**Sack-unpacking robot arm: product brief**

**Who and why**
- A rental firm lends sack-emptying lines to food, feed and building-material plants.
- Today people lift the sacks by hand. The firm wants a floor-standing robot arm, with its gripper, that takes sacks off a pallet one at a time and lays them on a bag opener's belt.
- Units change sites several times a year, run in dust and are set up by strangers.

**The job**
- Paper or woven sacks, 25 to 50 kg, at least 400 × 600 mm. They shift in transit and nobody lines them up.
- Sack centres up to 2.7 m from the machine's centre; sack tops 0.25 to 1.8 m above the floor.
- Pallet and belt may stand on any side. Sacks must be laid down at any heading.
- 300 sacks an hour, with a quarter turn between pallet and belt.

**Ratings**
- 180 kg at the tool face, gripper included, at 3,195 mm reach. The firm also hangs heavier tools of its own.
- IP65; 0 to 45 °C.

**Limits**
- Footprint on the floor inside a 1.4 m square.
- Whole unit at most 2,000 kg.
- A sack stays held if compressed air fails.

**Must fit**
- Tool face to ISO 9409-1-125-6-M10.
- 400 V three-phase and 6 bar air. Control cabinet, belt and opener come from others.
- Robot safety to ISO 10218-1.

**Business**
- 1,000 units a year.
- Price to the firm at most €70,000, without cabinet.
- The maker is an iron and aluminium foundry with its own machine and plate shop. It has no gear grinder, and its oven cannot heat-treat aluminium castings.

---

**The tool face sets the loads, not the sack**

A gripper of about 45 kg with a 50 kg sack is 95 kg. The rating is 180 kg at 3,195 mm, so the arm is sized for that, and sack work runs at roughly half load.

A gantry would need a 5.4 m span to reach 2.7 m on every side, and would have to be rebuilt at each site. A jointed arm on one foot needs no rebuilding.

**Why the arm stands on a pedestal**

The suction lip hangs 673 mm below the tool face, which lies 250 mm below the wrist axis. With the gripper's lift 120 mm out, a sack top at 1.8 m puts the wrist axis at 2.84 m. The shoulder is 645 mm above the arm's base. Bolted to the floor, the arm would reach that layer only to √(2.59² − 2.20²) + 0.61 = 1.98 m. On a 1,150 mm pedestal it reaches 2.98 m there, and 3.03 m at the lowest layer.

A concrete plinth only as wide as the arm's 754 mm base weighs about 0.754² × 1.15 × 2,400 = 1,570 kg; with some 1,060 kg of arm and gripper that breaks the mass limit. The pedestal is therefore welded from 152.4 mm square tube with a 25.4 mm top plate. The blower stands inside it.

At full reach the load tips the unit with about 14,000 N m: an estimated 12,000 about the shoulder, plus 675 kg × 9.81 × 0.33 m. The weight resists with 1,927 kg × 9.81 × 0.614 m = 11,600 N m. The unit must be anchored, so each foot takes three M20 anchors.

**Five axes, and no levelling rods**

A sack needs position, a level tool and a heading: swing (A1), shoulder (A2), elbow (A3), levelling (A5) and tool turn (A6). Parallel rods could keep the tool level without a motor, but they add exposed pivots in dust. A levelling motor has one sealed joint.

The lengths give the reach: 330 + 1,350 × cos 5° + 1,240 + 280 = 3,195 mm.

**Holding the shoulder up**

The shoulder drive is rated at 5,700 N m, against the estimated 12,000. A counterweight 0.7 m behind the axis would need about 1,090 kg. A gas-loaded hydraulic cylinder does the work instead. Its 70 mm bore less the 36 mm rod leaves 2,830 mm². At an estimated 153 bar it pulls 43 kN on a 173 mm lever, or 7,500 N m, which leaves the drive 4,500. At 0 °C the gas is weaker and leaves it about 5,200.

**Two motors for five joints**

The price aim argues against a special drive for each joint. A 28 N m motor serves A1 to A3 and a 12 N m motor serves the wrist. Each drives a bought cycloidal reducer whose own bearings carry the joint. A1, A3 and A6 have offset motors and share one 21-tooth pinion; on A1 and A6 this keeps a 60 mm bore free for lines.

- A1: a full-speed swing stores about 9 kJ at 2.39 rad/s, so the inertia is 3,150 kg m². The 11,000 N m peak gives 3.5 rad/s², and a quarter turn takes 1.3 s.
- A3: the payload asks 180 × 9.81 × 1.52 = 2,680 N m. With forearm and wrist it is about 4,100, against 4,900 rated.
- A5: with the load centred under a level tool face, 180 × 9.81 × 0.28 = 494 N m, and about 600 with the wrist's own weight, against 1,100.
- A6: a load of 180 kg at 0.5 m is 45 kg m²; 750 N m turns it up at 17 rad/s².

Without a gear grinder the pinion's flanks stay as hardened, so the mesh gets about 0.24 mm of backlash.

**Iron near the shoulder, aluminium beyond the elbow**

At this volume the five hollow links are cored sand castings, milled at the joints. Base, column and link arm are ductile iron. The balancer's pull puts an estimated 200 MPa into the column's roof, while untreated cast aluminium yields at 90. The iron's grade must still be chosen to bear the pull at 235 bar and in fatigue.

Forearm and wrist are aluminium A356, because their weight acts far out. They are sized as cast, with 13 mm walls in the forearm; only the wrist's neck is still too thin. The yield also decides the wrist's joint. Twelve M12 screws pull 48 kN each; a bare 18 mm head would press at over 400 MPa, so 30 mm washers bring it to 85. That is 6% under the yield before heat tightens the steel screws, so the warm joint must be worked out.

**Picking a sack that nobody has lined up**

Tines would have to get under sacks that lie close together. Suction needs only the top. The foam lip encloses 38,600 mm²; at the blower's 350 mbar that holds 1,350 N against a sack's 490 N. A blower also keeps up with leaky paper better than an air ejector of sensible consumption.

A 3D camera on an outrigger finds the sack. The head rides on a 160 mm air lift that goes down on 1 bar, about 200 N, and a switch reports when the sack has pushed it back 40 mm. So the air and the head's own weight set the pressing force, not the arm's drives. Upward the lift has 990 N at 6 bar for about 590 N of head and sack. A check valve on the cylinder holds it if air fails, and the release valve keeps the suction on. A second slide shifts the head 100 mm sideways.

The gripper's plates and bars are 6061, sawn, milled or laser-cut.

**Swinging past a full circle**

Pallets on any side call for ±185°. One fixed lug cannot stop an axis that turns 370°. A dog on the column instead drags a steel sleeve 72 mm either way along an M30 bolt, against ring buffers.

Cables pass A1 loose, with about 1.24 m to take the twist. Those that go on up the arm then run in a 44 mm conduit, with a loop across the shoulder. Air and data cross A6 in a rotary union. The 56 mm suction hose runs outside, where it can be replaced.

**Building and moving it**

The A1 reducer goes under the column, then the base onto the reducer. Link arm with A2, forearm with A3 and A5, and the wrist, bench-built with its A6 motor, follow. The other motors, the balancer and the harness come last. On site the arm drops over two pins, and peel shims under its eight M24 bolts level it. The gripper is built on a bench and hangs on four M10 screws and two dowels. Each joint has its own oil, with fill and drain plugs.

**Check against the brief**

- Payload and reach: reach met, 3,195 mm; payload missed at the wrist's neck, which has too little margin. A3 and A5 hold 180 kg, centred under a level tool face, within their ratings by estimate. A2 isn't shown to: at 0 °C it has under a tenth to spare by a rough estimate, so its load must be worked out from final weights. The reducer bearings' tilting load is to be confirmed with the supplier.
- Sack positions: met, 2.98 m at the top layer and 3.03 m at the lowest, for 2.7 m.
- Any side, any heading: side met, ±185° on A1; heading missed. With the hose on, the cell must keep A6 within a half turn, which gives every heading only if a sack may lie either way round. The firm has yet to say whether it may; if not, the hose needs a swivel at A6.
- 25 to 50 kg sacks: 2.8 times the heaviest sack's weight in theory; leakage through real sacks is to be tested. The 202 × 332 mm lip fits on a 400 × 600 mm sack. A 1.3 s quarter turn at 2.7 m would pull the sack sideways with 50 × 2.34² × 2.7 = 740 N, against some 0.5 × (1,350 − 490) = 430 N of friction, so with a sack on A1 is set to take 4 s for a quarter turn, at 45°/s at most, which brings the pull down to 50 × 0.79² × 2.7 = 84 N.
- 300 an hour: to be tested. Two quarter turns, one with a sack, use 5.3 s of the 12 s.
- Footprint on the floor: met, 1,228 mm square of 1,400. The filter and the hose loop overhang, to about 0.77 and 0.95 m from the centre, measured square to the sides.
- Mass: met by estimate, 1,792 kg of 2,000.
- Site changes: to be tested with strangers. Each floor must be checked for the pull on its twelve anchors in an emergency stop.
- IP65: plain blowers and valve terminals miss it, so these two, the camera, slip ring, cylinder switches and dump valve are bought to IP65, at some extra cost; to be tested at gearboxes, motors, converter box and sockets.
- 0 to 45 °C: the balancer is estimated at 235 bar after a quick move from 55 °C, under its 300 bar burst disc; to be tested.
- Air failure: met by the check valve and the release valve. A power failure stops the blower, and there is no vacuum reserve. The sack then drops, so the manual must let the arm run only inside a fence that stops it, with a gate that stays locked while one is held and when power fails. That takes floor space, and the fence isn't in the model; the firm must be asked who supplies it.
- Tool face, 400 V, 6 bar: met, by six M10 on a 125 mm circle, 400 V motors and blower, and cylinders sized for 6 bar.
- ISO 10218-1: to be tested. The buffers stop the arm only from manual speed, so the cell must set safety-rated soft limits ahead of them.
- Price: not costed; quotes must be summed against the €70,000 before release. Two motor sizes, one pinion, bought reducers and sand castings serve it.

Still open: the wrist's neck reaches an estimated 79 MPa of its 90 at A6's peak torque, and the tightly bowed suction hose is a wearing part, whose life must be tested. The neck's margin is too small for a casting that carries the load: its walls must be thicker, sized for yield and fatigue, at some weight on A2, A3 and A5. A2 has only about 500 N m to spare at 0 °C, so its load must then be worked out again.

The model that follows still has the thinner neck, and can't be released with it.

design.py (build123d, millimetres) builds the pieces and their assembly, and ends with product, the parts list, where each made piece names the folder of its shop programs. Part 1 of 6:

FILE: design.py
"""Five-axis palletising robot, 180 kg at 3195 mm, on a pedestal, with a vacuum gripper for sacks."""

import math
from functools import cache
from typing import NamedTuple

from build123d import *


# ---------------------------------------------------------------- axes and pose
SHOULDER_OUT, SHOULDER_UP = 330, 645  # A2 from A1 and from the base face
LINK_LENGTH = 1350  # A2 to A3
FOREARM_LENGTH = 1240  # A3 to A5
FLANGE_OUT, FLANGE_DOWN = 280, 250  # tool flange from A5
POSE = {"A1": 166, "A2": -101, "A3": 101, "A5": 0, "A6": 14}
RANGE = {"A1": (-185, 185), "A2": (-140, -5), "A3": (0, 155), "A5": (-150, 95), "A6": (-350, 350)}

# ---------------------------------------------------------------- standards and fits
PITCH = {3: 0.5, 4: 0.7, 5: 0.8, 6: 1, 8: 1.25, 10: 1.5, 12: 1.75, 16: 2, 20: 2.5, 24: 3, 30: 3.5}
FINE = 1.5  # pitch of plugs, glands and the air cylinders' rods
G14, G14_PITCH = 13.16, 1.337  # ISO 228 G1/4
CLEARANCE = {3: 3.2, 4: 4.5, 5: 5.5, 6: 6.6, 8: 9, 10: 11, 12: 13.5, 16: 17.5, 20: 22, 24: 26}
CAP_HEAD = {3: (5.5, 2.5), 4: (7, 3), 5: (8.5, 4), 6: (10, 5), 8: (13, 6), 10: (16, 8), 12: (18, 10), 16: (24, 14)}  # ISO 4762 head, key
PLAY, TIGHT = 0.04, 0.05  # off the diameter of a pilot or pin, and on that of a pressed one
SOFT_GRIP = 0.4  # a side, on rubber that is pressed in
LEAD_IN = 0.8
EDGE_BREAK = 0.5  # on the cut edges of plates that are too large to tumble
STOCK = 3  # on the machined faces of castings
DRAFT = 1.5  # degrees, on what a pattern moulds
PAD_CORNER = 20  # radius that the face mill leaves
PRINT = 50  # a cored opening runs this far past its mouth
DOWEL = (8, 20)  # m6 in H7, shut in at both ends
SLOT_PLAY, SLOT_FLOAT = 0.02, 1  # across, and each way along, a slot in which a dowel only clocks its piece
DOWEL_SLOT = DOWEL[0] + SLOT_PLAY
DOWEL_PROUD = 6  # a carrier's pilot enters before its dowel
OIL_PLUG = 18  # DIN 908 M18 x 1.5
DRAIN, DRAIN_ACCESS = (10, 1), 16  # DIN 908 M10 x 1 in the carriers of the upright reducers, and the way to it through flange and adapter
STUD = (10, 14)  # thread of clamps and zeroing cartridges
HARD_WASHER = (10.5, 20, 2)  # ISO 7089 M10, 300 HV, under heads that bear on aluminium
HEAVY_WASHER = (13, 30, 6)  # DIN 7349 M12, which spreads each A5 carrier screw's force
FEELER, NOTCH = (4, 51), (6, 53)  # a cartridge's pin and the notch on the next link: diameter, distance from the cartridge's seat


# ---------------------------------------------------------------- drives
class Motor(NamedTuple):
    name: str
    rating: str
    flange: float
    body: float
    length: float
    pilot: float
    circle: float
    screw: tuple
    kg: float


class Reducer(NamedTuple):
    axis: str
    flange_d: float
    body_d: float
    carrier_d: float
    height: float
    flange: tuple  # its two faces, from the carrier's face
    case_circle: float
    case_count: int
    case_screw: tuple
    carrier_circle: float
    carrier_angles: tuple
    carrier_screw: tuple
    wall: float  # of the link, with any washer, under the carrier's screws
    crank_radius: float
    first_stage: float  # planet over sun
    wheel: int  # teeth of the wheel that an offset motor drives; 0 if the motor is on the axis
    hollow: bool
    rated: float
    kg: float
    dowel: float = 45  # degrees round the carrier
    dowel_circle: float = 0  # if not that of the screws


class Buffer(NamedTuple):
    """A polyurethane block, bonded to a steel plate that two sunk screws hold."""

    length: float
    width: float
    height: float
    pitch: float


LARGE = Motor("Large motor", "6.6 kW, 28 N m at standstill, 20 A", 180, 164, 226, 114.3, 200, (12, 35), 25)
SMALL = Motor("Small motor", "2.7 kW, 12 N m at standstill, 9 A", 130, 124, 222, 110, 145, (8, 30), 12)
MOTOR_FLANGE, MOTOR_PILOT = 16, 7  # thickness and height
MOTOR_WALL = 32  # casting under a motor
MOTOR_SHAFT, MOTOR_BEARING = 30, (62, 16)  # 6206
MOTOR_SEAL = (47, 7)  # DIN 3760 in the motor's nose
MOTOR_JACKET = 166  # length of the square housing
SOCKETS = (140, 196)  # power and resolver sockets, from the flange
SOCKET_OUT, PLUG_OUT, PLUG_LENGTH = 3, 28, 48  # angled M23 plugs
SPLINE = (6, 21, 25, 5)  # ISO 14: splines, minor, major, width
HUB_START, SHAFT_END, TEETH_START, TEETH_END = 18, 47.5, 34, 58  # from the motor's flange
GEAR_ROOM = 62  # motor flange to reducer
MODULE, PINION_TEETH, BACKLASH = 2.5, 21, 0.12
PINION_HUB, PINION_RECESS = 40, (30, 10)
END_WASHER = (8.4, 28, 5)  # hardened; covers the spline, and clamps the pinion on the shaft's shoulder
QUENCH_PLAY = 0.06  # more on the flanks and tips of the spline in a pinion or sun, which stay as hardened; its ground bore centres it
SPLINE_LEAD, TOOTH_LEAD = 2.5, 2  # chamfers that find the spline and the mesh unseen

CLUSTERS_OF_5 = tuple(90 * q + 13 * k for q in range(4) for k in range(-2, 3))
CLUSTERS_OF_3 = tuple(90 * q + 26 * k for q in range(4) for k in range(-1, 2))
A1 = Reducer("A1", 470, 410, 360, 135, (33, 59), 440, 24, (12, 35), 310, tuple(range(15, 375, 20)), (16, 55), 30, 118, 1.2, 83, True, 4400, 105)
A2 = Reducer("A2", 424, 340, 300, 160, (12, 50), 396, 24, (12, 55), 256, CLUSTERS_OF_5, (16, 60), MOTOR_WALL, 81, 6, 0, False, 7000, 100)
A3 = Reducer("A3", 326, 270, 236, 120, (40, 70), 300, 32, (10, 50), 176, tuple(range(0, 360, 30)), (16, 45), 22, 66, 2.8, 41, False, 4900, 50)
A5 = Reducer("A5", 240, 200, 172, 92, (12, 42), 220, 24, (8, 45), 148, CLUSTERS_OF_3, (12, 35), 19, 49, 3, 0, False, 1600, 20, 45, 112)
A6 = Reducer("A6", 240, 200, 172, 92, (12, 42), 220, 16, (8, 40), 138, tuple(range(15, 375, 30)), (8, 35), 19, 64, 0.55, 75, True, 980, 18, 60)
CASE_GAP, CARRIER_PILOT, CASE_PILOT = 12, 8, 24
PILOT_PLAY = 0.15  # off a reducer's pilots, whose seats are milled
RING_PINS = 40
SEAL_PRELOAD = (0.9, 0.15)  # a shaft seal's lip on its shaft and its rim in the bore, a side
CARRIER_RING = (84, 3)  # O-ring round the shaft of a motor on the axis
PIPE_BORE, PIPE_D, PIPE_SEAL = 60, 70, (90, 10)  # cable way of the hollow axes
PIPE_HOLE, PIPE_PROUD, FELT_T = 76, 38, 6  # a felt ring fills the hole round the pipe, over its seal

# ---------------------------------------------------------------- pedestal
PEDESTAL_W, PEDESTAL_H = 1080, 1150
TUBE, TUBE_WALL, TUBE_R = 152.4, 6.35, 12.7
TOP_T, FOOT_T, SHELF_T = 25.4, 19.05, 12.7
FOOT_W, ANCHOR_PITCH = 300, 230
LOW_RAIL = 255  # height of the lower rails' middle
SHELF = (700, 900)
VENT_D = 6
LEG_AT = (PEDESTAL_W - TUBE) / 2
SHIM = (26, 70, 3)  # peeled to suit under each base bolt
LEG_LENGTH = PEDESTAL_H - SHIM[2] - TOP_T - FOOT_T
RAIL_LENGTH = PEDESTAL_W - 2 * TUBE
BLOWER_AT, BLOWER_FEET, BLOWER_AXIS = (120, 20), (300, 320), 280
AIR_UNIT_AT, AIR_UNIT_FOOT, AIR_UNIT_AXIS = (-280, 320), 4, 150
FILTER_UP, FILTER_D, FILTER_H, FILTER_OUT = 850, 200, 250, 125
LOCATING_PIN, PIN_SHANK = (20, 40), 16
DIAMOND = (3, 0.12, 30)  # the flatted pin, which only clocks the base: width of its two lands, play, degrees of its flanks

# ---------------------------------------------------------------- base
FOOTPRINT, FOOT_CORNER, SOLE_T = 754, 64, 28
BASE_BOLT = (340, 280)  # eight M24, mirrored about the diagonals
BASE_TOP, BASE_WALL = 205, 16
BASE_ROWS = [(4, 374, 410), (178, 335, 310), (BASE_TOP - 2, 262, 255)]  # z, to the sides, to the diagonal faces
BASE_WINDOW = (190, 66, 128)  # width, height, z
TOWER = (-400, -250, 270, 320)  # rear, front, width, height of the cable tower
TOWER_WALL = -292  # inside of its front wall
SHEET_T, SHEET_R = 2.28, 2.5
HOOD_SLANT, HOOD_PANEL, HOOD_MIDDLE, HOOD_FRONT = 14, 294, (-498, 179), -376
HOOD_GAP, HOOD_TAPE = 3, (20, 4)  # round the raw tower, and the foam tape in it
HOOD_SCREWS = [(-388, 80), (-388, 280)]  # x, z
EARTH_NUT = (8, 13, 6.8)  # ISO 4032
EARTH_LUG, EARTH_PALM = (2, 23.5, 7.5), (13, 8.4, 11, 5.5)  # for 16 mm2: thickness, reach, barrel; width, hole, crimp, wire
CONNECTOR_HOLES, CONNECTOR_CUT = (32, 103), (35, 86)  # heavy-duty connector, size 16B
SOCKET_BOOT = (42, 92, 32)  # potted over a socket's back and its cables' jackets
TOOTHED_WASHER = (8.4, 15, 0.8)  # DIN 6798
DRAG_AT, DRAG_BOSS, DRAG_BOLT = (-283, 264), (62, 145), (30, 330)  # A1's drag stop: x, z; diameter and y of its bosses; its bolt
DRAG_POCKET, DRAG_STOP, DRAG_BUFFER = (88, 254), (82.55, 30.5, 40), (63, 35)  # height, length; diameter, bore, length; diameter, length
DRAG_DOG = (265, 36, 258, 302)  # on the column's front: reach, width, bottom, top
DOG_GAP = 5  # under the dog, where it passes the lug of A1's cartridge
DRAG_WASHER, DRAG_NUT = (31, 56, 4), (30, 46, 25.6)  # ISO 7089 and ISO 4032 M30

# ---------------------------------------------------------------- column
RING_TOP, FLUTE = 392, (30, 13, 52)  # flute: width, depth, height
COLUMN_WALL, COLUMN_FLOOR = 14, 386
COLUMN_FACE = 12  # y of the face toward the link arm
COLUMN_CROWN = 851  # a small flat on which the casting stands for milling
# x, bottom, top, left side low, in the middle and high, right side low and high, corner
COLUMN_ROWS = [
    (-503, 596, 624, -52, -50, -52, -104, -104, 10),
    (-492, 570, 650, -24, -21, -24, -116, -116, 18),
    (-464, 541, 678, 2, 6, 1, -122, -122, 26),
    (-425, 522, 686, 32, 38, 30, -126, -126, 30),
    (-350, 476, 676, 92, 99, 92, -130, -128, 30),
    (-280, 416, 672, 132, 142, 140, -134, -130, 30),
    (-215, 354, 674, 150, 162, 158, -136, -130, 32),
    (-130, 338, 684, 180, 180, 160, -136, -128, 40),
    (0, 335, 726, 226, 198, 150, -126, -112, 52),
    (130, 335, 808, 224, 196, 135, -70, -40, 60),
    (230, 354, 848, 208, 186, 122, -34, -28, 60),
    (330, 398, 858, 192, 168, 112, -26, -26, 54),
    (430, 452, 832, 165, 148, 108, -26, -26, 46),
    (490, 504, 783, 138, 130, 104, -26, -26, 38),
    (525, 566, 724, 112, 110, 96, -26, -26, 26),
    (539, 622, 668, 86, 87, 82, -26, -26, 9),
]
BAY = (322, 650, 172, 156, 30)  # oval opening round the shoulder motor: x, z, radii, slant
LEFT_WINDOW = [(-22, 612, 16), (-345, 596, 14), (-335, 566, 14), (-118, 462, 26)]  # x, z, corner
CREASE = [(-130, 177, 408), (-100, 188, 455), (-50, 192, 535), (-8, 179, 612), (2, 165, 660), (10, 146, 700)]  # rib up the left face, along the window's front edge: x, y, z
CABLE_WINDOW = [(-70, 412, 30), (66, 412, 30), (40, 540, 30), (-70, 540, 30)]
MOTOR_HATCH = (208, 32)  # square over the A1 motor, corner: the roof ahead of it carries the balancer's pull
SWEEP_COVE, SWEEP_LIP = 35, 124  # radius between the shoulder's face and the wall behind the link arm; x at which that wall ends under the crown
TAIL = (-425, 610)  # balancer pivot: x, z
TAIL_FACE, TAIL_SEAT, TAIL_FLOOR = -197, 60, -109
POST_PAD = (-262, 158, 634)
RATING_PLATE, RATING_PLATE_AT = (96, 62, 0.8), (72, 184, 628, 14, 4)  # left blank; x, y, z, degrees of lean and of turn
EYE_BOLT_HOLE = (64, 194, 574)  # left open; takes a lifting eye
POST_W, POST_LENGTH, POST_PITCH, POST_FOOT = 38.1, 210, 34, 32

# ---------------------------------------------------------------- link arm
LINK_WALL = 13
# x, half width, inner face, outer face
LINK_ROWS = [
    (-70, 160, -100, -205),
    (-25, 170, -102, -290),
    (40, 174, -106, -336),
    (240, 152, -124, -352),
    (480, 123, -142, -366),
    (720, 111, -150, -370),
    (950, 114, -150, -362),
    (1170, 126, -146, -338),
    (1350, 135, -144, -306),
    (1418, 117, -144, -292),
    (1467, 68, -146, -276),
    (1484, 16, -152, -262),
]
SHOULDER_FLANGE, SHOULDER_DRUM = (210, -58), (187, -166)  # radius, y of the far face
ELBOW_HUB = 140  # radius, so that the arm lies across the mill's table
ELBOW_OPENING, ELBOW_RIM, COVER_D, COVER_CIRCLE, COVER_T = 222, -296, 258, 241, 3.04
RIDGE = (246, -79, 50)  # stop ridge: radius, from and to, in degrees toward the rear
CRANK = (185, 80)  # balancer pin: radius, degrees
SCOOP = [(95, -138, 70), (95, 108, 60), (-90, 125, 0), (-90, -152, 0), (0, -150, 10)]  # x, z, corner
WALL_COVE = 60  # radius on which the front wall runs out onto the shoulder drum
ROD_SLOT = [(-120, 90, 0), (84, 90, 0), (84, 138, 10), (150, 215, 0), (150, 280, 0), (-120, 280, 0)]
CRANK_FACE, CRANK_FLOOR, SLOT_W = -328, -184, 56
LIFTING_HOLE = (920, 48)  # x, diameter
LINK_CLAMPS, LINK_PAD = (560, 730), -378

# ---------------------------------------------------------------- forearm and wrist
FOREARM_WALL = 13
# x, bottom, top, left face, depth of its crease, right face, left and right corner, rise of the underside to the right
FOREARM_ROWS = [
    (-177, -20, 20, -12, -1, -96, 8, 6, 0),
    (-170, -53, 53, -1, -2, -99, 15, 7, 0),
    (-154, -89, 89, 8, -2, -100, 22, 7, 0),
    (-126, -126, 126, 15, -2, -100, 28, 7, 0),
    (-89, -154, 154, 20, -2, -100, 32, 7, 0),
    (0, -178, 178, 24, -2, -100, 34, 7, 0),
    (90, -160, 176, 26, 4, -100, 34, 8, 0),
    (250, -122, 160, 30, 16, -104, 32, 20, 10),
    (500, -100, 136, 28, 8, -112, 28, 26, 16),
    (780, -102, 110, 24, -2, -120, 26, 26, 18),
    (950, -110, 104, 16, -3, -126, 22, 26, 18),
    (1100, -118, 112, -3, -2, -128, 18, 26, 8),
    (1240, -124, 124, -6, -1, -120, 16, 28, 0),
    (1302, -108, 108, -6, -1, -116, 16, 26, 0),
    (1348, -62, 62, -6, -1, -108, 14, 20, 0),
    (1364, -14, 14, -8, -1, -94, 6, 9, 0),
]
FOREARM_CORE_HOLES = (330, 800)
EARS, EAR_HOLES, EAR_HOLE_D = (-34, -8), [(-129, 182), (124, -174), (160, -168)], 18  # lifting and transport lugs: their faces, and x, z
ELBOW_MOTOR, ELBOW_MOTOR_TURN = 38, 15  # y of its flange, degrees
STOP_RADIUS, STOP_Y = 210, -122  # elbow buffers
STOP_LUG = [(171, -138, 3), (244, -138, 2), (244, -88 + STOCK, 8), (160, -6), (160, -90), (171, -90)]  # radius, y, rounding: a gusset spreads it over the barrel's width
BUTTRESS, BUTTRESS_TOE = [(0, 0), (172, 212), (270, 158), (270, 152), (172, 84)], -97  # radius, degrees: leads the rear lug's force into the barrel on both sides; y of its toe beside the buffer
SPEAR = [(190, 20, 30, 29), (480, 16, 17, 28), (750, 6, 4, 24)]  # rib along the left face: x, z, half height, y of its face
NAME_PANEL, NAME_PANEL_AT = (220, 72), (875, 24.5, 0, -3)  # flat pad on the left face: x, y, z, degrees
ARM_BUFFER, WRIST_BUFFER, BUFFER_PLATE = Buffer(64, 32, 25, 36), Buffer(40, 28, 16, 22), 4
WRIST_STOP, WRIST_DOGS = (148, 30), (4, -80)  # wrist buffers: radius, y; degrees of the horn and the heel that meet them
CHEEK = (122, 5, 66, 92)  # radius, inner face, outer face, radius of the motor's recess
DRUM = (130, -82)  # radius, top
# x, bottom, top, right side, left side, corner
NECK_ROWS = [
    (10, -112, 104, 12, 60, 12),
    (70, -138, 84, 10, 63, 14),
    (125, -158, 16, 8, 76, 16),
    (165, -168, -52, -14, 92, 18),
    (215, -172, -87, -70, 106, 18),
]
NECK_CORE, NECK_CORE_SIDES = [(116, -210), (116, -138, 12), (44, -128, 8), (44, -106, 8), (104, -64, 20), (116, -10, 10), (157, -58, 14), (157, -130, 8), (152, -165, 8), (152, -210)], (31, 54)  # x, z, corner; y: makes the neck a box, open below
UNION, UNION_STEM = (56, 102, 36), (22, 264)  # rotary union in A6's pipe: diameter, depth and height from its seat; its rotor's stem
UNION_SEAT, UNION_ARM = -48, (63, 27, 4)  # z; reach, degrees and thickness of its torque arm
TOOL_FLANGE_D = 186
TOOL_CIRCLE, TOOL_SPIGOT, TOOL_PILOT, TOOL_DOWEL = 125, (160, 8), (80, 8), (10, 20)  # ISO 9409-1-125-6-M10

# ---------------------------------------------------------------- balancer
BALANCER_Y = -240
BALANCER_BORE, BALANCER_ROD, BARREL_D, BARREL_END = 70, 36, 82, 370
BALANCER_STROKE, PISTON_SPARE = 260, 4  # the piston stays that far off both ends, even with the shoulder's buffer crushed flat
PIN_D, PIVOT = 50, (75, 28, 66, 56)  # spherical plain bearing GE 50: outside, width of the race, ball, neck
REAR_EYE, ROD_EYE = (128, 74), (108, 44)  # diameter, width
TAIL_PIN_HEAD, CRANK_PIN_HEAD, CRANK_PIN_CIRCLE = (100, 14), (88, 10), 70
MANIFOLD = (44.45, 88.9, 262)  # clear of the link arm until the rear buffer is crushed flat
MANIFOLD_SCREWS, OIL_PORT, OIL_WAY = 64, 37, 8
ACCUMULATOR_AT, ACCUMULATOR_D, ACCUMULATOR_WALL = 107, 126, 8  # 0.95 litres of gas behind its diaphragm
BELLOWS_SEAT = (46, 6)
BELLOWS = (40, 68, 14, 0.6)  # inside, outside, folds, wall
PORT_SEAL = (18.7, 26, 1.5)  # bonded seal M18

# ---------------------------------------------------------------- converter box, harness, hose
BOX = (186, 136, 54)
BOX_AT, BOX_TILT = (-345, -55, 452), 45
BOX_WALL, BOX_BOSS, BOX_DRAFT, LID_SCREWS = 6, 9, 2, (168, 118)
GASKET_T, GASKET_SQUEEZED, GASKET_STOP, SEALING_RING = 3, 2, 7, (6.2, 10, 1)
ENTRY_D, ENTRY_LENGTH = 25, 44  # through the column's wall
BOARD, BOARD_HOLES, STANDOFF = (120, 96, 1.6), (94, 82), 10
BOARD_SOCKETS = [(x, y) for x in (48, 34) for y in (-24, 0, 24)]  # five resolvers, then supply and data
SERVICE_LEADS = [(35, -41), (35, 41)]  # on the board
HOSE_D, HARNESS_D, LEADS_D = 56, 42, 16
CONDUIT_D, ENTRY_CIRCLE = HARNESS_D + 2, 14.4
HOSE_TAIL, CUFF = 50, (58, 32)  # cuff: diameter, length
GUARD_Z = -118  # the cable guard's plane on the link arm
GUARD_FOOT, GUARD_EYE = (-120, 60), (-177, -226, 28)
GUARD_RIM = [(-120, -24, 5), (-200, -34, 14), (-205, -255, 22), (-150, -255, 20), (-120, -185, 30), (60, -160, 20)]

# ---------------------------------------------------------------- gripper
FRAME_W, FRAME_INSIDE, FRAME_H = 250, 350, 440
END_T, PLATE_T = 9.53, 15.875
BAND = (12.7, 101.6)
BAND_SCREWS, HEAD_PLATE_SCREWS = 64, (-84, -28, 28, 84)
HEAD_BAR, HANGER_SCREWS, FRAME_DOWEL = 25.4, 80, (4, 16)
ROD_D, SHIFT_RODS, LIFT_RODS = 20, 82, 53
ROD_SEAT = 4  # in each end plate, and twice that in the slide plate
DECK_TOP, DECK = -444, (222, -125, 170)  # width, from and to
CARRIAGE, CARRIAGE_HOLES, CARRIAGE_AT = (54, 96, 42), (40, 70), (122, -24)  # housed ball bush 20, long, two on each rod
BALL_BUSH, BUSH_FLANGE, BUSH_HOLES = (32, 80), (54, 8), (36, 24)  # ball bush 20, long, with a two-flat flange
BUSH_HOUSING = (57.15, 38.1, 136)  # holds a second bush on each lift rod
AIR_BORE, AIR_SQUARE, AIR_CAP, AIR_HOLES, AIR_COLLAR = 50, 65, 33, 46.5, 40  # ISO 15552, bore 50
AIR_BODY, AIR_ROD, AIR_SHOULDER, AIR_THREAD = 106, 20, 37, (16, 32)
LIFT_STROKE, SHIFT_STROKE = 160, 100
SENSOR_SLOT, SENSOR_LENGTH, CONTACT = (3, 5.2), 30, 40  # a switch trips when a sack has pushed the head back that far
SHIFT_AT = (161, -56, -395)  # front face of a side cylinder
FOOT_PLATE, FOOT_HEIGHT, FOOT_SCREWS = 12.7, 63.5, 20
VALVE_BLOCK_Z, FITTING, CHECK_VALVE = -86, 28, 52  # lengths of a throttle and of the lift's check valve
LUG = (38.1, 19.05, 70)
SLIDE, SPACER, STACK_SCREWS = (152.4, 196), (120, 25.4, 57.15), (44, 156)
BEAM, BEAM_ENDS, SPIGOT_AT, AIR_WAY = (76.2, 50.8, 3.175), (-305, 115), -255, 44
BEAM_R, PLUG_GRIP = 6.35, 0.9
BEAM_GROOVES = (4, 1, 20)  # along both sides: width, depth, spacing
STRUT, STRUT_HOLE = (15.875, 3.175), 16  # tube round each stack screw, which bears its force and keeps the beam tight
SPIGOT = (56, HOSE_TAIL, 44)  # collar, neck, height
HEAD, HEAD_WALL, HEAD_ROOF, HEAD_DRAFT = (190, 320, 56), 12, 16, 6
HEAD_BOSS, STACK_SEAT, STACK_SEAL = 12, 30, (8.7, 14, 1)  # boss round each stack screw, height of its seat, bonded seal M8
LIP = (202, 332, 24, 12)  # width, length, land, thickness
OUTRIGGER, OUTRIGGER_AT, OUTRIGGER_SCREWS = (25.4, 50.8, 440), (57, -104), 28
CAMERA, CAMERA_AT, CAMERA_SCREWS = (108, 420, 132), (475, -154), 220
STAY, STAY_AT = (12.7, 12.7, 70), (-38, -60)  # two steady the camera: their middle along the outrigger, and their screws under it

# ================================================================ frames and patterns
FLIP, LEFT, RIGHT = Rot(180, 0, 0), Rot(-90, 0, 0), Rot(90, 0, 0)  # z turned down, to +y and to -y
AHEAD, BEHIND = Rot(0, 90, 0), Rot(0, -90, 0)  # z turned to +x and to -x
HERE = Location()


def polar(radius, degrees):
    return radius * math.cos(math.radians(degrees)), radius * math.sin(math.radians(degrees))


def spaced(count, first=0):
    return [first + 360 * k / count for k in range(count)]


def ring(frame, circle, angles):
    return [frame * Pos(*polar(circle / 2, a)) for a in angles]


def corners(frame, dx, dy):
    return [frame * Pos(i * dx / 2, j * dy / 2) for i, j in ((1, 1), (-1, 1), (-1, -1), (1, -1))]


def pair(frame, dx, dy):
    return [frame * Pos(s * dx / 2, s * dy / 2) for s in (1, -1)]


def raised(places, z):
    return [p * Pos(0, 0, z) for p in places]


def flipped(places):
    return [p * FLIP for p in places]


def up(z):
    return Pos(0, 0, z)


def turn(degrees):
    return Rot(0, 0, degrees)


def swung(degrees):
    """A turn about y that lifts +x toward +z."""
    return Rot(0, -degrees, 0)


def centres(r):
    """Distance of an offset motor from its joint's axis."""
    return MODULE * (PINION_TEETH + r.wheel) / 2


SHOULDER, ELBOW, TIP, TOOL_AXIS = Pos(SHOULDER_OUT, 0, SHOULDER_UP), Pos(LINK_LENGTH, 0, 0), Pos(FOREARM_LENGTH, 0, 0), Pos(FLANGE_OUT, 0, 0)
FLOOR = turn(-90)
BASE = FLOOR * up(PEDESTAL_H)
COLUMN = BASE * turn(POSE["A1"])
LINK = COLUMN * SHOULDER * Rot(0, POSE["A2"], 0)
FOREARM = LINK * ELBOW * Rot(0, POSE["A3"], 0)
WRIST = FOREARM * TIP * Rot(0, POSE["A5"], 0)
TOOL = WRIST * TOOL_AXIS * up(-FLANGE_DOWN) * turn(POSE["A6"])

# Each reducer's place in the link that holds its carrier and in the link that holds its case: z runs from the carrier's face into the unit.
TOOL_FLANGE_T = 28
ELBOW_FACE = ELBOW_MOTOR - GEAR_ROOM - A3.height
CARRIER_IN = {
    A1: up(BASE_TOP - CARRIER_PILOT),
    A2: SHOULDER * Pos(0, COLUMN_FACE + CARRIER_PILOT, 0) * RIGHT,
    A3: ELBOW * Pos(0, ELBOW_FACE, 0) * LEFT,
    A5: Pos(0, CHEEK[1] + CARRIER_PILOT, 0) * RIGHT,
    A6: up(TOOL_FLANGE_T),
}
CASE_IN = {
    A1: CARRIER_IN[A1],
    A2: SHOULDER.inverse() * CARRIER_IN[A2],
    A3: ELBOW.inverse() * CARRIER_IN[A3],
    A5: TIP * CARRIER_IN[A5],
    A6: TOOL_AXIS * up(TOOL_FLANGE_T - FLANGE_DOWN),
}
# Each motor's flange in its link: z runs along its body, and its plugs lie toward x.
MESH_ANGLE = {A1: 180, A3: 0, A6: 90}  # where an offset motor stands, round the case
MOTOR_TURN = {A1: 90, A2: 180, A3: ELBOW_MOTOR_TURN, A5: -90, A6: 180}
PLUG_TURN = {A1: -90, A2: -90, A3: 90, A5: 55, A6: 35}
MOTOR_IN = {r: CASE_IN[r] * Pos(*polar(centres(r), a), r.height + GEAR_ROOM) * turn(MOTOR_TURN[r]) for r, a in MESH_ANGLE.items()}
MOTOR_IN |= {r: CARRIER_IN[r] * up(-MOTOR_WALL) * FLIP * turn(MOTOR_TURN[r]) for r in (A2, A5)}
MOTOR_OF = {A1: LARGE, A2: LARGE, A3: LARGE, A5: SMALL, A6: SMALL}
CARRIER = {r: link * CARRIER_IN[r] for r, link in zip(MOTOR_OF, (BASE, COLUMN, LINK, WRIST, TOOL))}
CASE = {r: link * CASE_IN[r] for r, link in zip(MOTOR_OF, (COLUMN, LINK, FOREARM, FOREARM, WRIST))}
MOTOR = {r: link * MOTOR_IN[r] for r, link in zip(MOTOR_OF, (COLUMN, COLUMN, FOREARM, WRIST, WRIST))}


def case_screws(r, frame):
    """Where the sunk heads of the case's screws bear."""
    return flipped(ring(frame * up(r.flange[0] + r.case_screw[0] + 1), r.case_circle, spaced(r.case_count, 180 / r.case_count)))


def carrier_screws(r, frame):
    return flipped(ring(frame * up(-r.wall), r.carrier_circle, r.carrier_angles))


def case_dowel(r, frame):
    return frame * Pos(r.case_circle / 2, 0, r.flange[1])


def carrier_dowel(r, frame):
    return frame * turn(r.dowel) * Pos((r.dowel_circle or r.carrier_circle) / 2, 0)


def motor_screws(m, frame):
    return ring(frame * up(MOTOR_FLANGE), m.circle, spaced(4, 45))


def sockets(m, frame):
    """The shoulders of a motor's power and resolver sockets."""
    return [frame * Pos(m.body / 2 + SOCKET_OUT, 0, z) * AHEAD for z in SOCKETS]


def plugs(r):
    return [socket * turn(PLUG_TURN[r]) for socket in sockets(MOTOR_OF[r], MOTOR[r])]


def pipe_seal(r, frame):
    return frame * up(r.height + GEAR_ROOM - MOTOR_WALL)


# Pedestal and base
LEGS = [FLOOR * turn(a) * Pos(-LEG_AT, -LEG_AT, FOOT_T) for a in spaced(4)]
RAILS = [FLOOR * turn(a) * Pos(0, -LEG_AT, z) for z in (LOW_RAIL, FOOT_T + LEG_LENGTH - TUBE / 2) for a in spaced(4)]
ANCHORS = corners(HERE, ANCHOR_PITCH, ANCHOR_PITCH)[1:]
SHELF_PLACE = FLOOR * up(LOW_RAIL + TUBE / 2)
TOP_PLACE = FLOOR * up(FOOT_T + LEG_LENGTH)
BLOWER = SHELF_PLACE * Pos(*BLOWER_AT, SHELF_T)
AIR_UNIT, AIR_UNIT_HOLES = SHELF_PLACE * Pos(*AIR_UNIT_AT, SHELF_T), pair(Pos(52, 0), 0, 90)
FILTER_ON_LEG = Pos(-TUBE / 2, 0, FILTER_UP)
FILTER_HOLES = pair(BEHIND, FILTER_H + 40, 0)
FILTER = LEGS[0] * FILTER_ON_LEG
BASE_BOLTS = corners(HERE, 2 * BASE_BOLT[0], 2 * BASE_BOLT[1]) + corners(HERE, 2 * BASE_BOLT[1], 2 * BASE_BOLT[0])
BASE_PINS = pair(HERE, 0, 690)
BOLT_SEAT, BASE_ROOF = SOLE_T - 2, BASE_TOP - CARRIER_PILOT - A1.wall - STOCK
BASE_CLAMP = Pos(-215, 40, BASE_ROOF) * turn(35) * FLIP  # keeps the twist of A1 off the sockets
HOOD = Pos(HOOD_MIDDLE[0], 0, HOOD_MIDDLE[1]) * Rot(0, 90 + HOOD_SLANT, 0) * turn(90)  # z into the box, y up the panel
HOOD_HOLES = [Pos(x, s * TOWER[2] / 2, z) * way for s, way in ((1, LEFT), (-1, RIGHT)) for x, z in HOOD_SCREWS]
CONNECTORS = [Pos(x, 70) * Rot(0, 180, 0) for x in (35, -35)]
EARTH_STUD, AIR_INLET = Pos(-100, 30) * FLIP, Pos(100, 30) * FLIP
PANEL = BASE * HOOD
BOND_BOSS = 5
BONDING = [  # bare, milled bosses on base, column and link arm
    Pos(-230, -90, BASE_ROOF - BOND_BOSS) * FLIP * turn(180),
    Pos(-86, -158, RING_TOP + BOND_BOSS) * turn(-70),
    Pos(-110, SHOULDER_DRUM[1] - BOND_BOSS, 62) * RIGHT * turn(180),
]
BONDS = [link * place for link, place in zip((BASE, COLUMN, LINK), BONDING)]
EARTH_LUGS = [PANEL * EARTH_STUD * up(EARTH_NUT[2]) * turn(90), PANEL * EARTH_STUD * FLIP * up(SHEET_T) * turn(-90), *raised(BONDS, TOOTHED_WASHER[2])]  # outside, inside, on the castings

# Balancer
TAIL_PIN = Pos(TAIL[0], TAIL_FACE, TAIL[1]) * RIGHT
TAIL_SCREW = Pos(TAIL[0], TAIL_FLOOR, TAIL[1]) * LEFT
CRANK_PIN = swung(CRANK[1]) * Pos(CRANK[0], CRANK_FACE, 0) * RIGHT
CRANK_PIN_HOLES = ring(HERE, CRANK_PIN_CIRCLE, spaced(3))


def balancer_line(a2):
    """Length and slope of the balancer at a shoulder angle."""
    x, z = polar(CRANK[0], CRANK[1] - a2)
    x, z = x + SHOULDER_OUT - TAIL[0], z + SHOULDER_UP - TAIL[1]
    return math.hypot(x, z), math.degrees(math.atan2(z, x))


BALANCER_LENGTH, BALANCER_SLOPE = balancer_line(POSE["A2"])
BALANCER = COLUMN * Pos(TAIL[0], BALANCER_Y, TAIL[1]) * swung(BALANCER_SLOPE)
MANIFOLD_PLACE = BALANCER * Pos(BARREL_END, 0, 0) * AHEAD
ACCUMULATORS = flipped(pair(up(1), 2 * ACCUMULATOR_AT, 0))
MANIFOLD_ENDS = [Pos(s * MANIFOLD[2] / 2, 0, MANIFOLD[0] / 2) * way for s, way in ((1, AHEAD), (-1, BEHIND))]
MANIFOLD_FRONT = pair(up(MANIFOLD[0] - 1), 2 * ACCUMULATOR_AT, 0)
OIL_PORTS = [MANIFOLD_PLACE * place for place in ACCUMULATORS + MANIFOLD_ENDS + MANIFOLD_FRONT]
*FLASKS, GAUGE, BLEED_PORT, FILL_PORT, BURST_PORT = raised(OIL_PORTS, PORT_SEAL[2])
EYES = [BALANCER * Pos(x, 0, 0) * LEFT for x in (0, BALANCER_LENGTH)]

# Stops: a buffer meets its lug OVERRUN degrees past the end of the range.
OVERRUN = 2
SHOULDER_BUFFER_R, SHOULDER_BUFFER_Y = 230, -64
SHOULDER_STOPS = (RIDGE[1] - 8, RIDGE[2] + 8)  # degrees of the buffers' faces
COLUMN_STOP = (SHOULDER_STOPS[1] - RANGE["A2"][0] + OVERRUN, 360 + SHOULDER_STOPS[0] - RANGE["A2"][1] - OVERRUN)
LINK_STOP = 10  # half the angle of the link arm's lug
FOREARM_STOPS = (RANGE["A3"][1] - 180 + LINK_STOP + OVERRUN, 180 - LINK_STOP - OVERRUN)
TIP_STOPS = (WRIST_DOGS[0] - RANGE["A5"][0] + OVERRUN, 360 + WRIST_DOGS[1] - RANGE["A5"][1] - OVERRUN)


def buffer_seats(b, frame, angles, radius, y, twist):
    """The seats of two buffers whose faces lie at these angles and look away from each other."""
    return [frame * swung(a) * Pos(radius, y, 0) * way * up(-b.height) * turn(twist) for a, way in zip(angles, (FLIP, HERE))]


def buffer_holes(b, seats):
    return [hole for seat in seats for hole in pair(seat, b.pitch, 0)]


SHOULDER_BUFFERS = buffer_seats(ARM_BUFFER, HERE, SHOULDER_STOPS, SHOULDER_BUFFER_R, SHOULDER_BUFFER_Y, 90)
ELBOW_BUFFERS = buffer_seats(ARM_BUFFER, HERE, FOREARM_STOPS, STOP_RADIUS, STOP_Y, 0)
TIP_BUFFERS = buffer_seats(WRIST_BUFFER, TIP, TIP_STOPS, *WRIST_STOP, 90)
# A1 turns more than once round, so the column's dog drags a sliding stop along its bolt, against either of two ring buffers.
DRAG = Pos(DRAG_AT[0], 0, DRAG_AT[1])
DRAG_ENDS = [DRAG * way * up(DRAG_BOSS[1]) for way in (RIGHT, LEFT)]
DRAG_TRAVEL = (DRAG_POCKET[1] - DRAG_STOP[2]) / 2 - DRAG_BUFFER[1]

# Zeroing: a gauge, screwed on in place of a cartridge's cap, presses the feeler onto the next link, and it drops into the notch at these angles.
ZERO_AT = {A1: 0, A2: -90, A3: 5, A5: 0, A6: 0}
CARTRIDGE_IN = {  # on base, column, forearm, forearm and wrist
    A1: Pos(0, A1.flange_d / 2 + NOTCH[1], 240) * LEFT,
    A2: SHOULDER * Pos(0, -20, -A2.flange_d / 2 - NOTCH[1]) * FLIP,
    A3: Pos(-184, -88, 100) * LEFT,
    A5: TIP * swung(sum(TIP_STOPS) / 2) * Pos(CHEEK[0] + NOTCH[1], WRIST_STOP[1], 0) * AHEAD,
    A6: TOOL_AXIS * turn(-10) * Pos(PIPE_D / 2 + NOTCH[1], 0, DRUM[1] + 20) * AHEAD,
}
ZEROED = {  # what carries each notch, seen from its cartridge's link: two reducer cases, link arm, wrist housing and A6's carrier
    A1: turn(ZERO_AT[A1]) * CASE_IN[A1],
    A2: SHOULDER * Rot(0, ZERO_AT[A2], 0) * CASE_IN[A2],
    A3: (ELBOW * Rot(0, ZERO_AT[A3], 0)).inverse(),
    A5: TIP * Rot(0, ZERO_AT[A5], 0),
    A6: CASE_IN[A6] * turn(ZERO_AT[A6]),
}
NOTCH_IN = {r: ZEROED[r].inverse() * CARTRIDGE_IN[r] * up(-NOTCH[1]) for r in ZEROED}
TRANSPORT_LOCK = Pos(266, -72, 18) * LEFT  # a capped thread on the link arm

# Oil plugs and clamp pads, in the links that carry them
DRAIN_IN = {r: Pos(*polar(radius, 110)) * FLIP for r, radius in ((A1, 80), (A6, 51))}
OIL_PLUGS_IN = {  # A1 and A6 drain straight down through their carriers, well inside the main bearings
    A1: ring(up(RING_TOP - 4), 320, [-105]),
    A2: pair(Pos(-40, SHOULDER_DRUM[1] + 1, 0) * RIGHT, 150, 0),
    A3: [Pos(-72, 17, z) * LEFT for z in (66, -66)],
    A5: pair(TIP * Pos(0, -114, 0) * RIGHT, 0, 120),
    A6: ring(TOOL_AXIS * up(DRUM[1] - 1), 152, [-62]),
}
PLATE_PAD = Pos(*RATING_PLATE_AT[:3]) * turn(RATING_PLATE_AT[4]) * Rot(RATING_PLATE_AT[3], 0, 0) * LEFT
POST = Pos(*POST_PAD)
POST_HOLES = pair(LEFT, 0, POST_PITCH)
POST_TOP = Pos(0, POST_W / 2, POST_LENGTH - POST_FOOT)
LINK_PADS = [Pos(x, LINK_PAD, 0) * RIGHT for x in LINK_CLAMPS]
HOSE_PADS = [Pos(x, -134, z) * RIGHT for x, z in ((600, 74), (960, 58))]
HARNESS_PADS = [Pos(x, -134, z) * RIGHT for x, z in ((640, -58), (920, -74))]
COLUMN_CLAMP = Pos(20, -166, RING_TOP + 33) * turn(-90)
WRIST_CLAMP = TOOL_AXIS * Pos(-32, -104, DRUM[1] + 20) * turn(73)
UNION_IN, UNION_HOLE = TOOL_AXIS * up(UNION_SEAT), Pos(*polar(*UNION_ARM[:2]))
HOSE_GUIDE = Pos(-298, -76, 696) * turn(-118) * Rot(0, 22, 0)  # on the column's tail, behind the link arm's sweep
ELBOW_CLAMP = Pos(257, -20, 164) * turn(90)
BAND_CLAMP = Pos(BAND[0] / 2, 0, 6) * AHEAD
CLAMP_STEM, POST_STEM, POST_CLAMP_TURN, POST_SLEEVE = 12, 100, -45, 90

# Converter box and covers
BOX_IN = Pos(*BOX_AT) * Rot(0, 180 + BOX_TILT, 0) * turn(90)
BOX_PLACE = COLUMN * BOX_IN
BOX_MOUNTS = corners(HERE, 70, 50)
BOX_ENTRY = Pos(62, 0)
SERVICE_SOCKETS = [Pos(BOX[0] / 2, y, BOX[2]) * Rot(0, 90 + BOX_DRAFT, 0) * Pos(22, 0) for y in (-28, 28)]
BOARD_IN = Pos(-16, 0, BOX_WALL + STANDOFF)
BOARD_SCREWS = corners(BOARD_IN, *BOARD_HOLES)
COVER = ELBOW * Pos(0, ELBOW_RIM, 0) * RIGHT
COVER_HOLES = ring(HERE, COVER_CIRCLE, spaced(6, 30))
GROMMET_AT, GROMMET_SLANT, GROMMET_BORE, GROMMET_HOLE = Pos(40, 0), 24, 54, 64  # the conduit leaves aslant, beyond the axis
GUARD_T, GUARD_R = 4.76, 5
GUARD = Pos(0, SHOULDER_DRUM[1], GUARD_Z)
GUARD_HOLES = [(-95, 32), (35, 32)]  # x, and distance from the guard's plane
GUARD_SCREWS = [GUARD * Pos(x, 0, z) * RIGHT for x, z in GUARD_HOLES]
GUARD_CLAMP = Pos(30, -132, GUARD_T) * turn(20)

# Gripper, from the tool flange
END_PLATES = [turn(a) * Pos(0, FRAME_INSIDE / 2 + END_T, 0) * RIGHT for a in (0, 180)]
BAND_X = (FRAME_W - BAND[0]) / 2
TOOL_STEM = BAND_X - (BAND[0] + UNION_STEM[0]) / 2 - 3  # brings the clamp's eye onto A6
UPPER_BAND_Z, LOWER_BAND_Z = -BAND[1] / 2, BAND[1] / 2 - FRAME_H
SHIFT_ROD_Z = DECK_TOP + CARRIAGE[2] / 2
BAND_HOLES = [(s * BAND_X, z + t * BAND_SCREWS / 2) for z in (UPPER_BAND_Z, LOWER_BAND_Z) for s in (1, -1) for t in (1, -1)]
HEAD_BAR_Z = -PLATE_T - HEAD_BAR / 2
HEAD_BARS = [turn(a) * Pos(0, (FRAME_INSIDE - HEAD_BAR) / 2, HEAD_BAR_Z) for a in (0, 180)]
HANGER_HOLES = pair(up(-HEAD_BAR / 2) * FLIP, HANGER_SCREWS, 0)
FRAME_HOLES = [(x, HEAD_BAR_Z) for x in HEAD_PLATE_SCREWS] + [(s * SHIFT_RODS, SHIFT_ROD_Z) for s in (1, -1)]
BAR_DOWELS, ARM_DOWELS = (-66, 66), [(7, 20), (-7, -20)]
FRAME_DOWELS = [(x, HEAD_BAR_Z) for x in BAR_DOWELS] + [(OUTRIGGER_AT[0] + x, OUTRIGGER_AT[1] + z) for x, z in ARM_DOWELS]
ARM_HOLES = [(OUTRIGGER_AT[0], OUTRIGGER_AT[1] + s * OUTRIGGER_SCREWS / 2) for s in (1, -1)]
TOOL_HOLES, TOOL_PIN = ring(HERE, TOOL_CIRCLE, spaced(6, 30)), Pos(TOOL_CIRCLE / 2, 0)
SHIFT_CYLINDERS = [Pos(s * SHIFT_AT[0], *SHIFT_AT[1:]) * RIGHT for s in (1, -1)]
FOOT_STATIONS = (0, -AIR_BODY - SHIFT_STROKE - FOOT_PLATE)  # along a side cylinder
FEET = [c * up(z) * turn(a) for c, a in zip(SHIFT_CYLINDERS, (0, 180)) for z in FOOT_STATIONS]
FOOT_REACH = SHIFT_AT[0] - FRAME_W / 2
FOOT_HOLES = pair(Pos(-FOOT_REACH, 0, FOOT_PLATE / 2) * BEHIND, 0, FOOT_SCREWS)
LUG_Y = SHIFT_AT[1] - AIR_SHOULDER - LUG[1] / 2
LUGS = pair(Pos(0, LUG_Y, 0), 2 * SHIFT_AT[0], 0)  # on the deck
LUG_HOLES = pair(FLIP, 20, 0)
CARRIAGES = [place for y in CARRIAGE_AT for place in pair(Pos(0, y, 0), 2 * SHIFT_RODS, 0)]
HOUSINGS = pair(HERE, 0, 2 * LIFT_RODS)
LIFT_BUSHES = raised(HOUSINGS, -PLATE_T) + flipped(raised(HOUSINGS, BUSH_HOUSING[2]))
DECK_PLACE = TOOL * up(DECK_TOP)
LIFT_CYLINDER = DECK_PLACE * FLIP * turn(90)
SLIDE_PLACE = DECK_PLACE * up(-AIR_SHOULDER)
BEAM_PLACE = SLIDE_PLACE * up(-PLATE_T - SPACER[2] - BEAM[1] / 2)
SPIGOT_PLACE = BEAM_PLACE * Pos(0, SPIGOT_AT, BEAM[1] / 2)
HEAD_PLACE = BEAM_PLACE * up(-BEAM[1] / 2 - HEAD[2])
OUTRIGGER_PLACE = TOOL * Pos(OUTRIGGER_AT[0], FRAME_INSIDE / 2 + END_T, OUTRIGGER_AT[1])
CAMERA_ON_ARM = Pos(OUTRIGGER[0] / 2, CAMERA_AT[0] - FRAME_INSIDE / 2 - END_T, 0)
CAMERA_HOLES = pair(BEHIND, 0, CAMERA_SCREWS)
STAYS = pair(CAMERA_ON_ARM * Pos(-STAY[0] / 2, STAY_AT[0], -OUTRIGGER[1] / 2), 0, CAMERA_SCREWS)
STAY_HOLE = Pos(STAY[0] / 2, 0, STAY_AT[1]) * BEHIND

RELEASE_VALVE = TOOL * Pos(OUTRIGGER_AT[0], -FRAME_INSIDE / 2 - END_T, OUTRIGGER_AT[1])
REGULATOR = RELEASE_VALVE * Pos(-2 * OUTRIGGER_AT[0], 0)
VALVE_BLOCK = TOOL * Pos(-FRAME_W / 2, 0, VALVE_BLOCK_Z)
VALVE_BLOCK_HOLES = pair(BEHIND, 0, 110)


def on_end_plates(holes, inside=False):
    """Screw places at these holes of both end plates, with the heads outside or inside the frame."""
    y = FRAME_INSIDE / 2 + (0 if inside else END_T)
    return [Pos(x, s * y, z) * (LEFT if (s > 0) != inside else RIGHT) for s in (1, -1) for x, z in holes]


def air_ports(stroke, frame):
    return [frame * Pos(0, AIR_SQUARE / 2, z) * LEFT for z in (-AIR_CAP / 2, AIR_CAP / 2 - AIR_BODY - stroke)]


# ================================================================ modelling aids
ON_FLOOR = (Align.CENTER, Align.CENTER, Align.MIN)
HANGING = (Align.CENTER, Align.CENTER, Align.MAX)


class Cut(NamedTuple):
    """A line of a piece's hole table. z of each place points out of the metal."""

    kind: str  # drill, blind, tap, ream, slot (along x), bore and seat (a fit with a lead-in) go down from the place; face (round) and pad (square) clear what stands above it
    name: str
    places: list
    d: float
    depth: float
    cored: float = 0  # opening that the casting already has in the middle of the floor
    pitch: float = 0  # if not coarse


def tap_drill(cut):
    """Diameter and depth of the hole under a thread."""
    pitch = cut.pitch or PITCH[cut.d]
    return round(cut.d - pitch + 0.01, 1), cut.depth + 2 * pitch


def cutter(cut):
    """What one feature takes away."""
    r = cut.d / 2
    if cut.kind == "pad":
        return block(cut.d, cut.d, 0, cut.depth, PAD_CORNER)
    if cut.kind == "slot":
        ends = [Edge.make_three_point_arc((s * SLOT_FLOAT, -s * r), (s * (SLOT_FLOAT + r), 0), (s * SLOT_FLOAT, s * r)) for s in (1, -1)]
        return Solid.extrude(Face(Wire([*ends, *[Edge.make_line(a @ 1, b @ 0) for a, b in (ends, ends[::-1])]])), (0, 0, -cut.depth))
    wall = [(r, 0), (r, cut.depth if cut.kind == "face" else -cut.depth)]
    if cut.kind == "seat":
        wall = [(r + LEAD_IN, 0), (r, -LEAD_IN), wall[1]]
    if cut.kind == "tap":
        core, deep = tap_drill(cut)
        wall += [(core / 2, -cut.depth), (core / 2, -deep)]
    point = r / math.tan(math.radians(59)) if cut.kind == "blind" else 0
    half = Wire.make_polygon([(x, 0, z) for x, z in [(0, 0), *wall, (0, wall[-1][1] - point)]])
    return Solid.revolve(Face(half), 360, Axis.Z)


def machine(cuts):
    """Takes the features of a hole table out of the part that is being built."""
    add([place * cutter(cut) for cut in cuts for place in cut.places], mode=Mode.SUBTRACT)


def outline(points, plane=Plane.XY, arcs=True):
    """A closed wire through (x, y) or (x, y, t): t rounds the corner from that far along both sides, by an arc or a softer blend."""
    spots = [plane.from_local_coords(p[:2]) for p in points]
    ends, edges = [], []
    for k, (spot, p) in enumerate(zip(spots, points)):
        back, on = spots[k - 1] - spot, spots[(k + 1) % len(spots)] - spot
        t = [min(p[2] if len(p) > 2 else 0, side.length * (1 if arcs else 0.49)) for side in (back, on)]
        a, b = spot + back.normalized() * t[0], spot + on.normalized() * t[1]
        ends.append((a, b))
        edges.append([] if not t[0] else [Edge.make_tangent_arc(a, -back, b) if arcs else Edge.make_bezier(a, spot, b)])
    return Wire([e for k, corner in enumerate(edges) for e in (Edge.make_line(ends[k - 1][1], ends[k][0]), *corner)])


def turned(profile, place=HERE):
    """A body of revolution about z of the place, from its half section (radius, z, rounding)."""
    return place * Solid.revolve(Face(outline(profile, Plane.XZ)), 360, Axis.Z)


def sleeve(outer, inner, z0, z1, place=HERE):
    return turned([(inner / 2, z0), (outer / 2, z0), (outer / 2, z1), (inner / 2, z1)], place)


def prism(points, y0, y1):
    """A side outline (x, z, rounding) drawn out along y."""
    return Solid.extrude(Face(outline(points, Plane.XZ.offset(-y0))), (0, y1 - y0, 0))


def sector(section, start, end):
    """A section (radius, y, rounding) swept about y, between two angles from +x toward +z."""
    return swung(end) * Solid.revolve(Face(outline(section)), end - start, Axis.Y)


def even(rows, count):
    """Rows at even steps, on curves that pass through the given rows and never overshoot them."""
    steps = [math.hypot(b[0] - a[0], max(abs(v - u) for u, v in zip(a[1:3], b[1:3]))) for a, b in zip(rows, rows[1:])]
    rates = [[(v - u) / h for u, v in zip(a, b)] for a, b, h in zip(rows, rows[1:], steps)]
    slopes = [rates[0], *([2 * p * q / (p + q) if p * q > 0 else 0 for p, q in zip(a, b)] for a, b in zip(rates, rates[1:])), rates[-1]]
    out = []
    for i in range(count):
        s, k = i * sum(steps) / (count - 1), 0
        while k < len(steps) - 1 and s > steps[k]:
            s, k = s - steps[k], k + 1
        t, h = s / steps[k], steps[k]
        weights = ((1 + 2 * t) * (1 - t) ** 2, t * t * (3 - 2 * t), t * (1 - t) ** 2 * h, t * t * (t - 1) * h)
        out.append([sum(w * v for w, v in zip(weights, values)) for values in zip(rows[k], rows[k + 1], slopes[k], slopes[k + 1])])
    return out


def lofted(rows, section, wall=0, span=(-math.inf, math.inf), count=30):
    """A smooth body along x; section turns a row into corners (y, z, rounding). With a wall: the room inside it, over that span."""
    rows = [row for row in even(rows, count) if span[0] <= row[0] <= span[1]]
    return Solid.make_loft([outline(section(*row[1:], wall), Plane.YZ.offset(row[0]), arcs=False) for row in rows])


class Flange(NamedTuple):
    """A flange that is bent up along an edge of a sheet; the sheet lies to the left of start-to-end."""

    start: tuple
    end: tuple
    angle: float
    rim: list  # its free corners: along the edge from its end, and out from the bend
    holes: list = []  # along, out, diameter


def edge_frame(flange):
    """x along the flange's edge from its end, y away from the sheet."""
    return Location(Plane((*flange.end, 0), Vector(flange.start) - Vector(flange.end), (0, 0, 1)))


def flange_face(flange):
    rim = outline([(0, 0), (math.dist(flange.start, flange.end), 0), *flange.rim])
    return Face(rim, [Wire.make_circle(d / 2, Plane((s, t, 0))) for s, t, d in flange.holes])


def bent(flange, thickness, radius):
    """The bend and the flat of a flange."""
    length, hinge = math.dist(flange.start, flange.end), Axis((0, 0, thickness + radius), (1, 0, 0))
    edge = Face(Wire.make_polygon([(0, 0, 0), (length, 0, 0), (length, 0, thickness), (0, 0, thickness)]))
    flat = Solid.extrude(flange_face(flange), (0, 0, thickness)).rotate(hinge, flange.angle)
    return [edge_frame(flange) * solid for solid in (Solid.revolve(edge, flange.angle, hinge), flat)]


def gear_face(teeth):
    """A spur gear's outline, 20 degrees, with a tooth on +x."""
    pitch = MODULE * teeth / 2
    base, tip, root = pitch * math.cos(math.radians(20)), pitch + MODULE, pitch - 1.25 * MODULE

    def involute(radius):
        angle = math.acos(min(base / radius, 1))
        return math.degrees(math.tan(angle) - angle)

    def half(radius):
        return 90 / teeth - math.degrees(BACKLASH / 2 / pitch) + involute(pitch) - involute(radius)

    low, edges = max(base, root), []
    for a, following in zip(spaced(teeth), spaced(teeth, 360 / teeth)):
        for side in (-1, 1):
            edges.append(Edge.make_three_point_arc(*[polar(r, a + side * half(r)) for r in (low, (low + tip) / 2, tip)]))
            if low > root:
                edges.append(Edge.make_line(polar(root, a + side * half(low)), polar(low, a + side * half(low))))
        edges.append(Edge.make_line(polar(tip, a - half(tip)), polar(tip, a + half(tip))))
        edges.append(Edge.make_line(polar(root, a + half(low)), polar(root, following - half(low))))
    return Face(Wire(edges))


def spline_points(play, bore_play):
    """Corners of the straight-sided spline, with play off its splines and off its minor diameter."""
    count, minor, major, width = SPLINE[0], SPLINE[1] - bore_play, SPLINE[2] - play, SPLINE[3] - play
    inner, outer = (math.degrees(math.asin(width / d)) for d in (minor, major))
    tooth = [(minor, -inner), (major, -outer), (major, outer), (minor, inner), (minor, 180 / count)]
    return [polar(d / 2, a + b) for a in spaced(count) for d, b in tooth]


def splined(z0, z1, play=0, bore_play=0):
    splines = Solid.extrude(Face(outline(spline_points(play, bore_play + 1), Plane.XY.offset(z0))), (0, 0, z1 - z0))
    return splines + sleeve(SPLINE[1] - bore_play, 0, z0, z1)


def hexagon(flats, z0, z1):
    return Solid.extrude(Face(outline([polar(flats / math.sqrt(3), a) for a in spaced(6)], Plane.XY.offset(z0))), (0, 0, z1 - z0))


def block(width, length, z0, z1, radius=0, place=HERE):
    rim = [(i * width / 2, j * length / 2, radius) for i, j in ((1, 1), (-1, 1), (-1, -1), (1, -1))]
    return place * Solid.extrude(Face(outline(rim, Plane.XY.offset(z0))), (0, 0, z1 - z0))


def lean(height):
    """How far a drafted wall leans in over its height."""
    return height * math.tan(math.radians(DRAFT))


def drafted(width, length, z0, z1, radius=0, place=HERE):
    """A block that narrows by the draft from z0 to z1."""
    rims = [[(i * (width / 2 - inset), j * (length / 2 - inset), radius) for i, j in ((1, 1), (-1, 1), (-1, -1), (1, -1))] for inset in (0, lean(abs(z1 - z0)))]
    return place * Solid.make_loft([outline(rim, Plane.XY.offset(z)) for rim, z in zip(rims, (z0, z1))], ruled=True)


# ================================================================ faces that the joints share
def case_seat(r, face_d, rise=STOCK + 1):
    """The face, pilot and threads that take a reducer's case, and the radial slot for its dowel."""
    mouth, (d, length) = CASE_IN[r] * up(r.flange[1]) * FLIP, r.case_screw
    grip = r.flange[1] - r.flange[0] - d - 1
    return [
        Cut("face", f"{r.axis} case face", [mouth], face_d, rise, r.body_d - 2 * STOCK),
        Cut("seat", f"{r.axis} case pilot", [mouth], r.body_d, CASE_PILOT + STOCK, r.body_d - 2 * STOCK),
        Cut("tap", f"{r.axis} case screws", raised(case_screws(r, CASE_IN[r]), -grip), d, length - grip + 4),
        Cut("slot", f"{r.axis} case dowel", [case_dowel(r, CASE_IN[r]) * FLIP], DOWEL_SLOT, DOWEL[1] / 2 + 1),
    ]


def dowel_hole(name, place, pressed):
    """A carrier's dowel is pressed into one of the two faces, and floats in a radial slot of the other."""
    return Cut("ream", name, [place], DOWEL[0], DOWEL[1] - DOWEL_PROUD) if pressed else Cut("slot", name, [place], DOWEL_SLOT, DOWEL_PROUD + 1)


def carrier_seat(r, face_d, opening):
    """The face, pilot and screw holes that take a reducer's carrier, and the radial slot for its dowel."""
    floor, mouth = CARRIER_IN[r], CARRIER_IN[r] * up(CARRIER_PILOT)
    return [
        Cut("face", f"{r.axis} carrier face", [mouth], face_d, STOCK + 1, r.carrier_d - 2 * STOCK),
        Cut("seat", f"{r.axis} carrier pilot", [mouth], r.carrier_d, CARRIER_PILOT, opening),
        Cut("drill", f"{r.axis} carrier screws", ring(floor, r.carrier_circle, r.carrier_angles), CLEARANCE[r.carrier_screw[0]], r.wall + STOCK + 1),
        dowel_hole(f"{r.axis} carrier dowel", carrier_dowel(r, floor), pressed=False),
    ]


def motor_seat(r):
    """The pilot and threads for a motor."""
    m, flange = MOTOR_OF[r], MOTOR_IN[r]
    return [
        Cut("seat", f"{r.axis} motor pilot", [flange], m.pilot, MOTOR_PILOT + 1, 66),
        Cut("tap", f"{r.axis} motor screws", raised(motor_screws(m, flange), -MOTOR_FLANGE), m.screw[0], m.screw[1] - MOTOR_FLANGE + 3),
    ]


def oil_ports(r, wall):
    return [
        Cut("face", f"{r.axis} oil plug seats", OIL_PLUGS_IN[r], 26, 9),
        Cut("tap", f"{r.axis} oil plugs", OIL_PLUGS_IN[r], OIL_PLUG, wall + 3, pitch=FINE),
    ]


def studs(name, places, seat=0):
    """Threads for clamps or cartridges, with a spot face if seat gives its diameter."""
    return [Cut("face", f"{name} seat", places, seat, STOCK + 1)] * bool(seat) + [Cut("tap", name, places, STUD[0], STUD[1] + 3)]


def cartridge_seat(r, seat=0):
    """The thread for a zeroing cartridge, and the way through for its feeler."""
    return [*studs(f"{r.axis} cartridge", [CARTRIDGE_IN[r]], seat), Cut("drill", f"{r.axis} feeler", [CARTRIDGE_IN[r]], FEELER[0] + 4.5, FEELER[1])]


def notch(r):
    return Cut("blind", "zeroing notch", [NOTCH_IN[r]], NOTCH[0], 0.3)


def bonding_point(place):
    return [Cut("face", "bonding face", [place], 32, STOCK + 1), Cut("tap", "bonding screw", [place], 8, 16)]


def buffer_lug(body, *seats):
    """A lug, cut off at the seats of its buffers."""
    return body - [block(200, 200, 0, 60, 0, seat) for seat in seats]


def bonding_boss(place):
    return clamp_boss(place * up(STOCK), 2 * BOND_BOSS + STOCK)


def clamp_boss(place, height):
    return turned([(0, 0), (13, 0), (17, -height), (0, -height)], place)


def seal_seat(r):
    return [Cut("seat", f"{r.axis} pipe seal", [pipe_seal(r, CASE_IN[r]) * FLIP], *PIPE_SEAL, PIPE_HOLE)]


def case_room(r, chamber=0):
    """The cast room round a reducer's case, and round its spur gears."""
    seat, wide, z, top = r.body_d / 2 - STOCK, r.body_d / 2 + 3, r.flange[1], r.height + 4
    roof = r.height + GEAR_ROOM - MOTOR_WALL
    end = [(chamber / 2, top), (chamber / 2, roof, 4), (0, roof)] if chamber else [(0, top)]
    return turned([(0, z - PRINT), (seat, z - PRINT), (seat, z + CASE_PILOT - 3), (wide, z + CASE_PILOT + 3), (wide, top, 1.5), *end], CASE_IN[r])
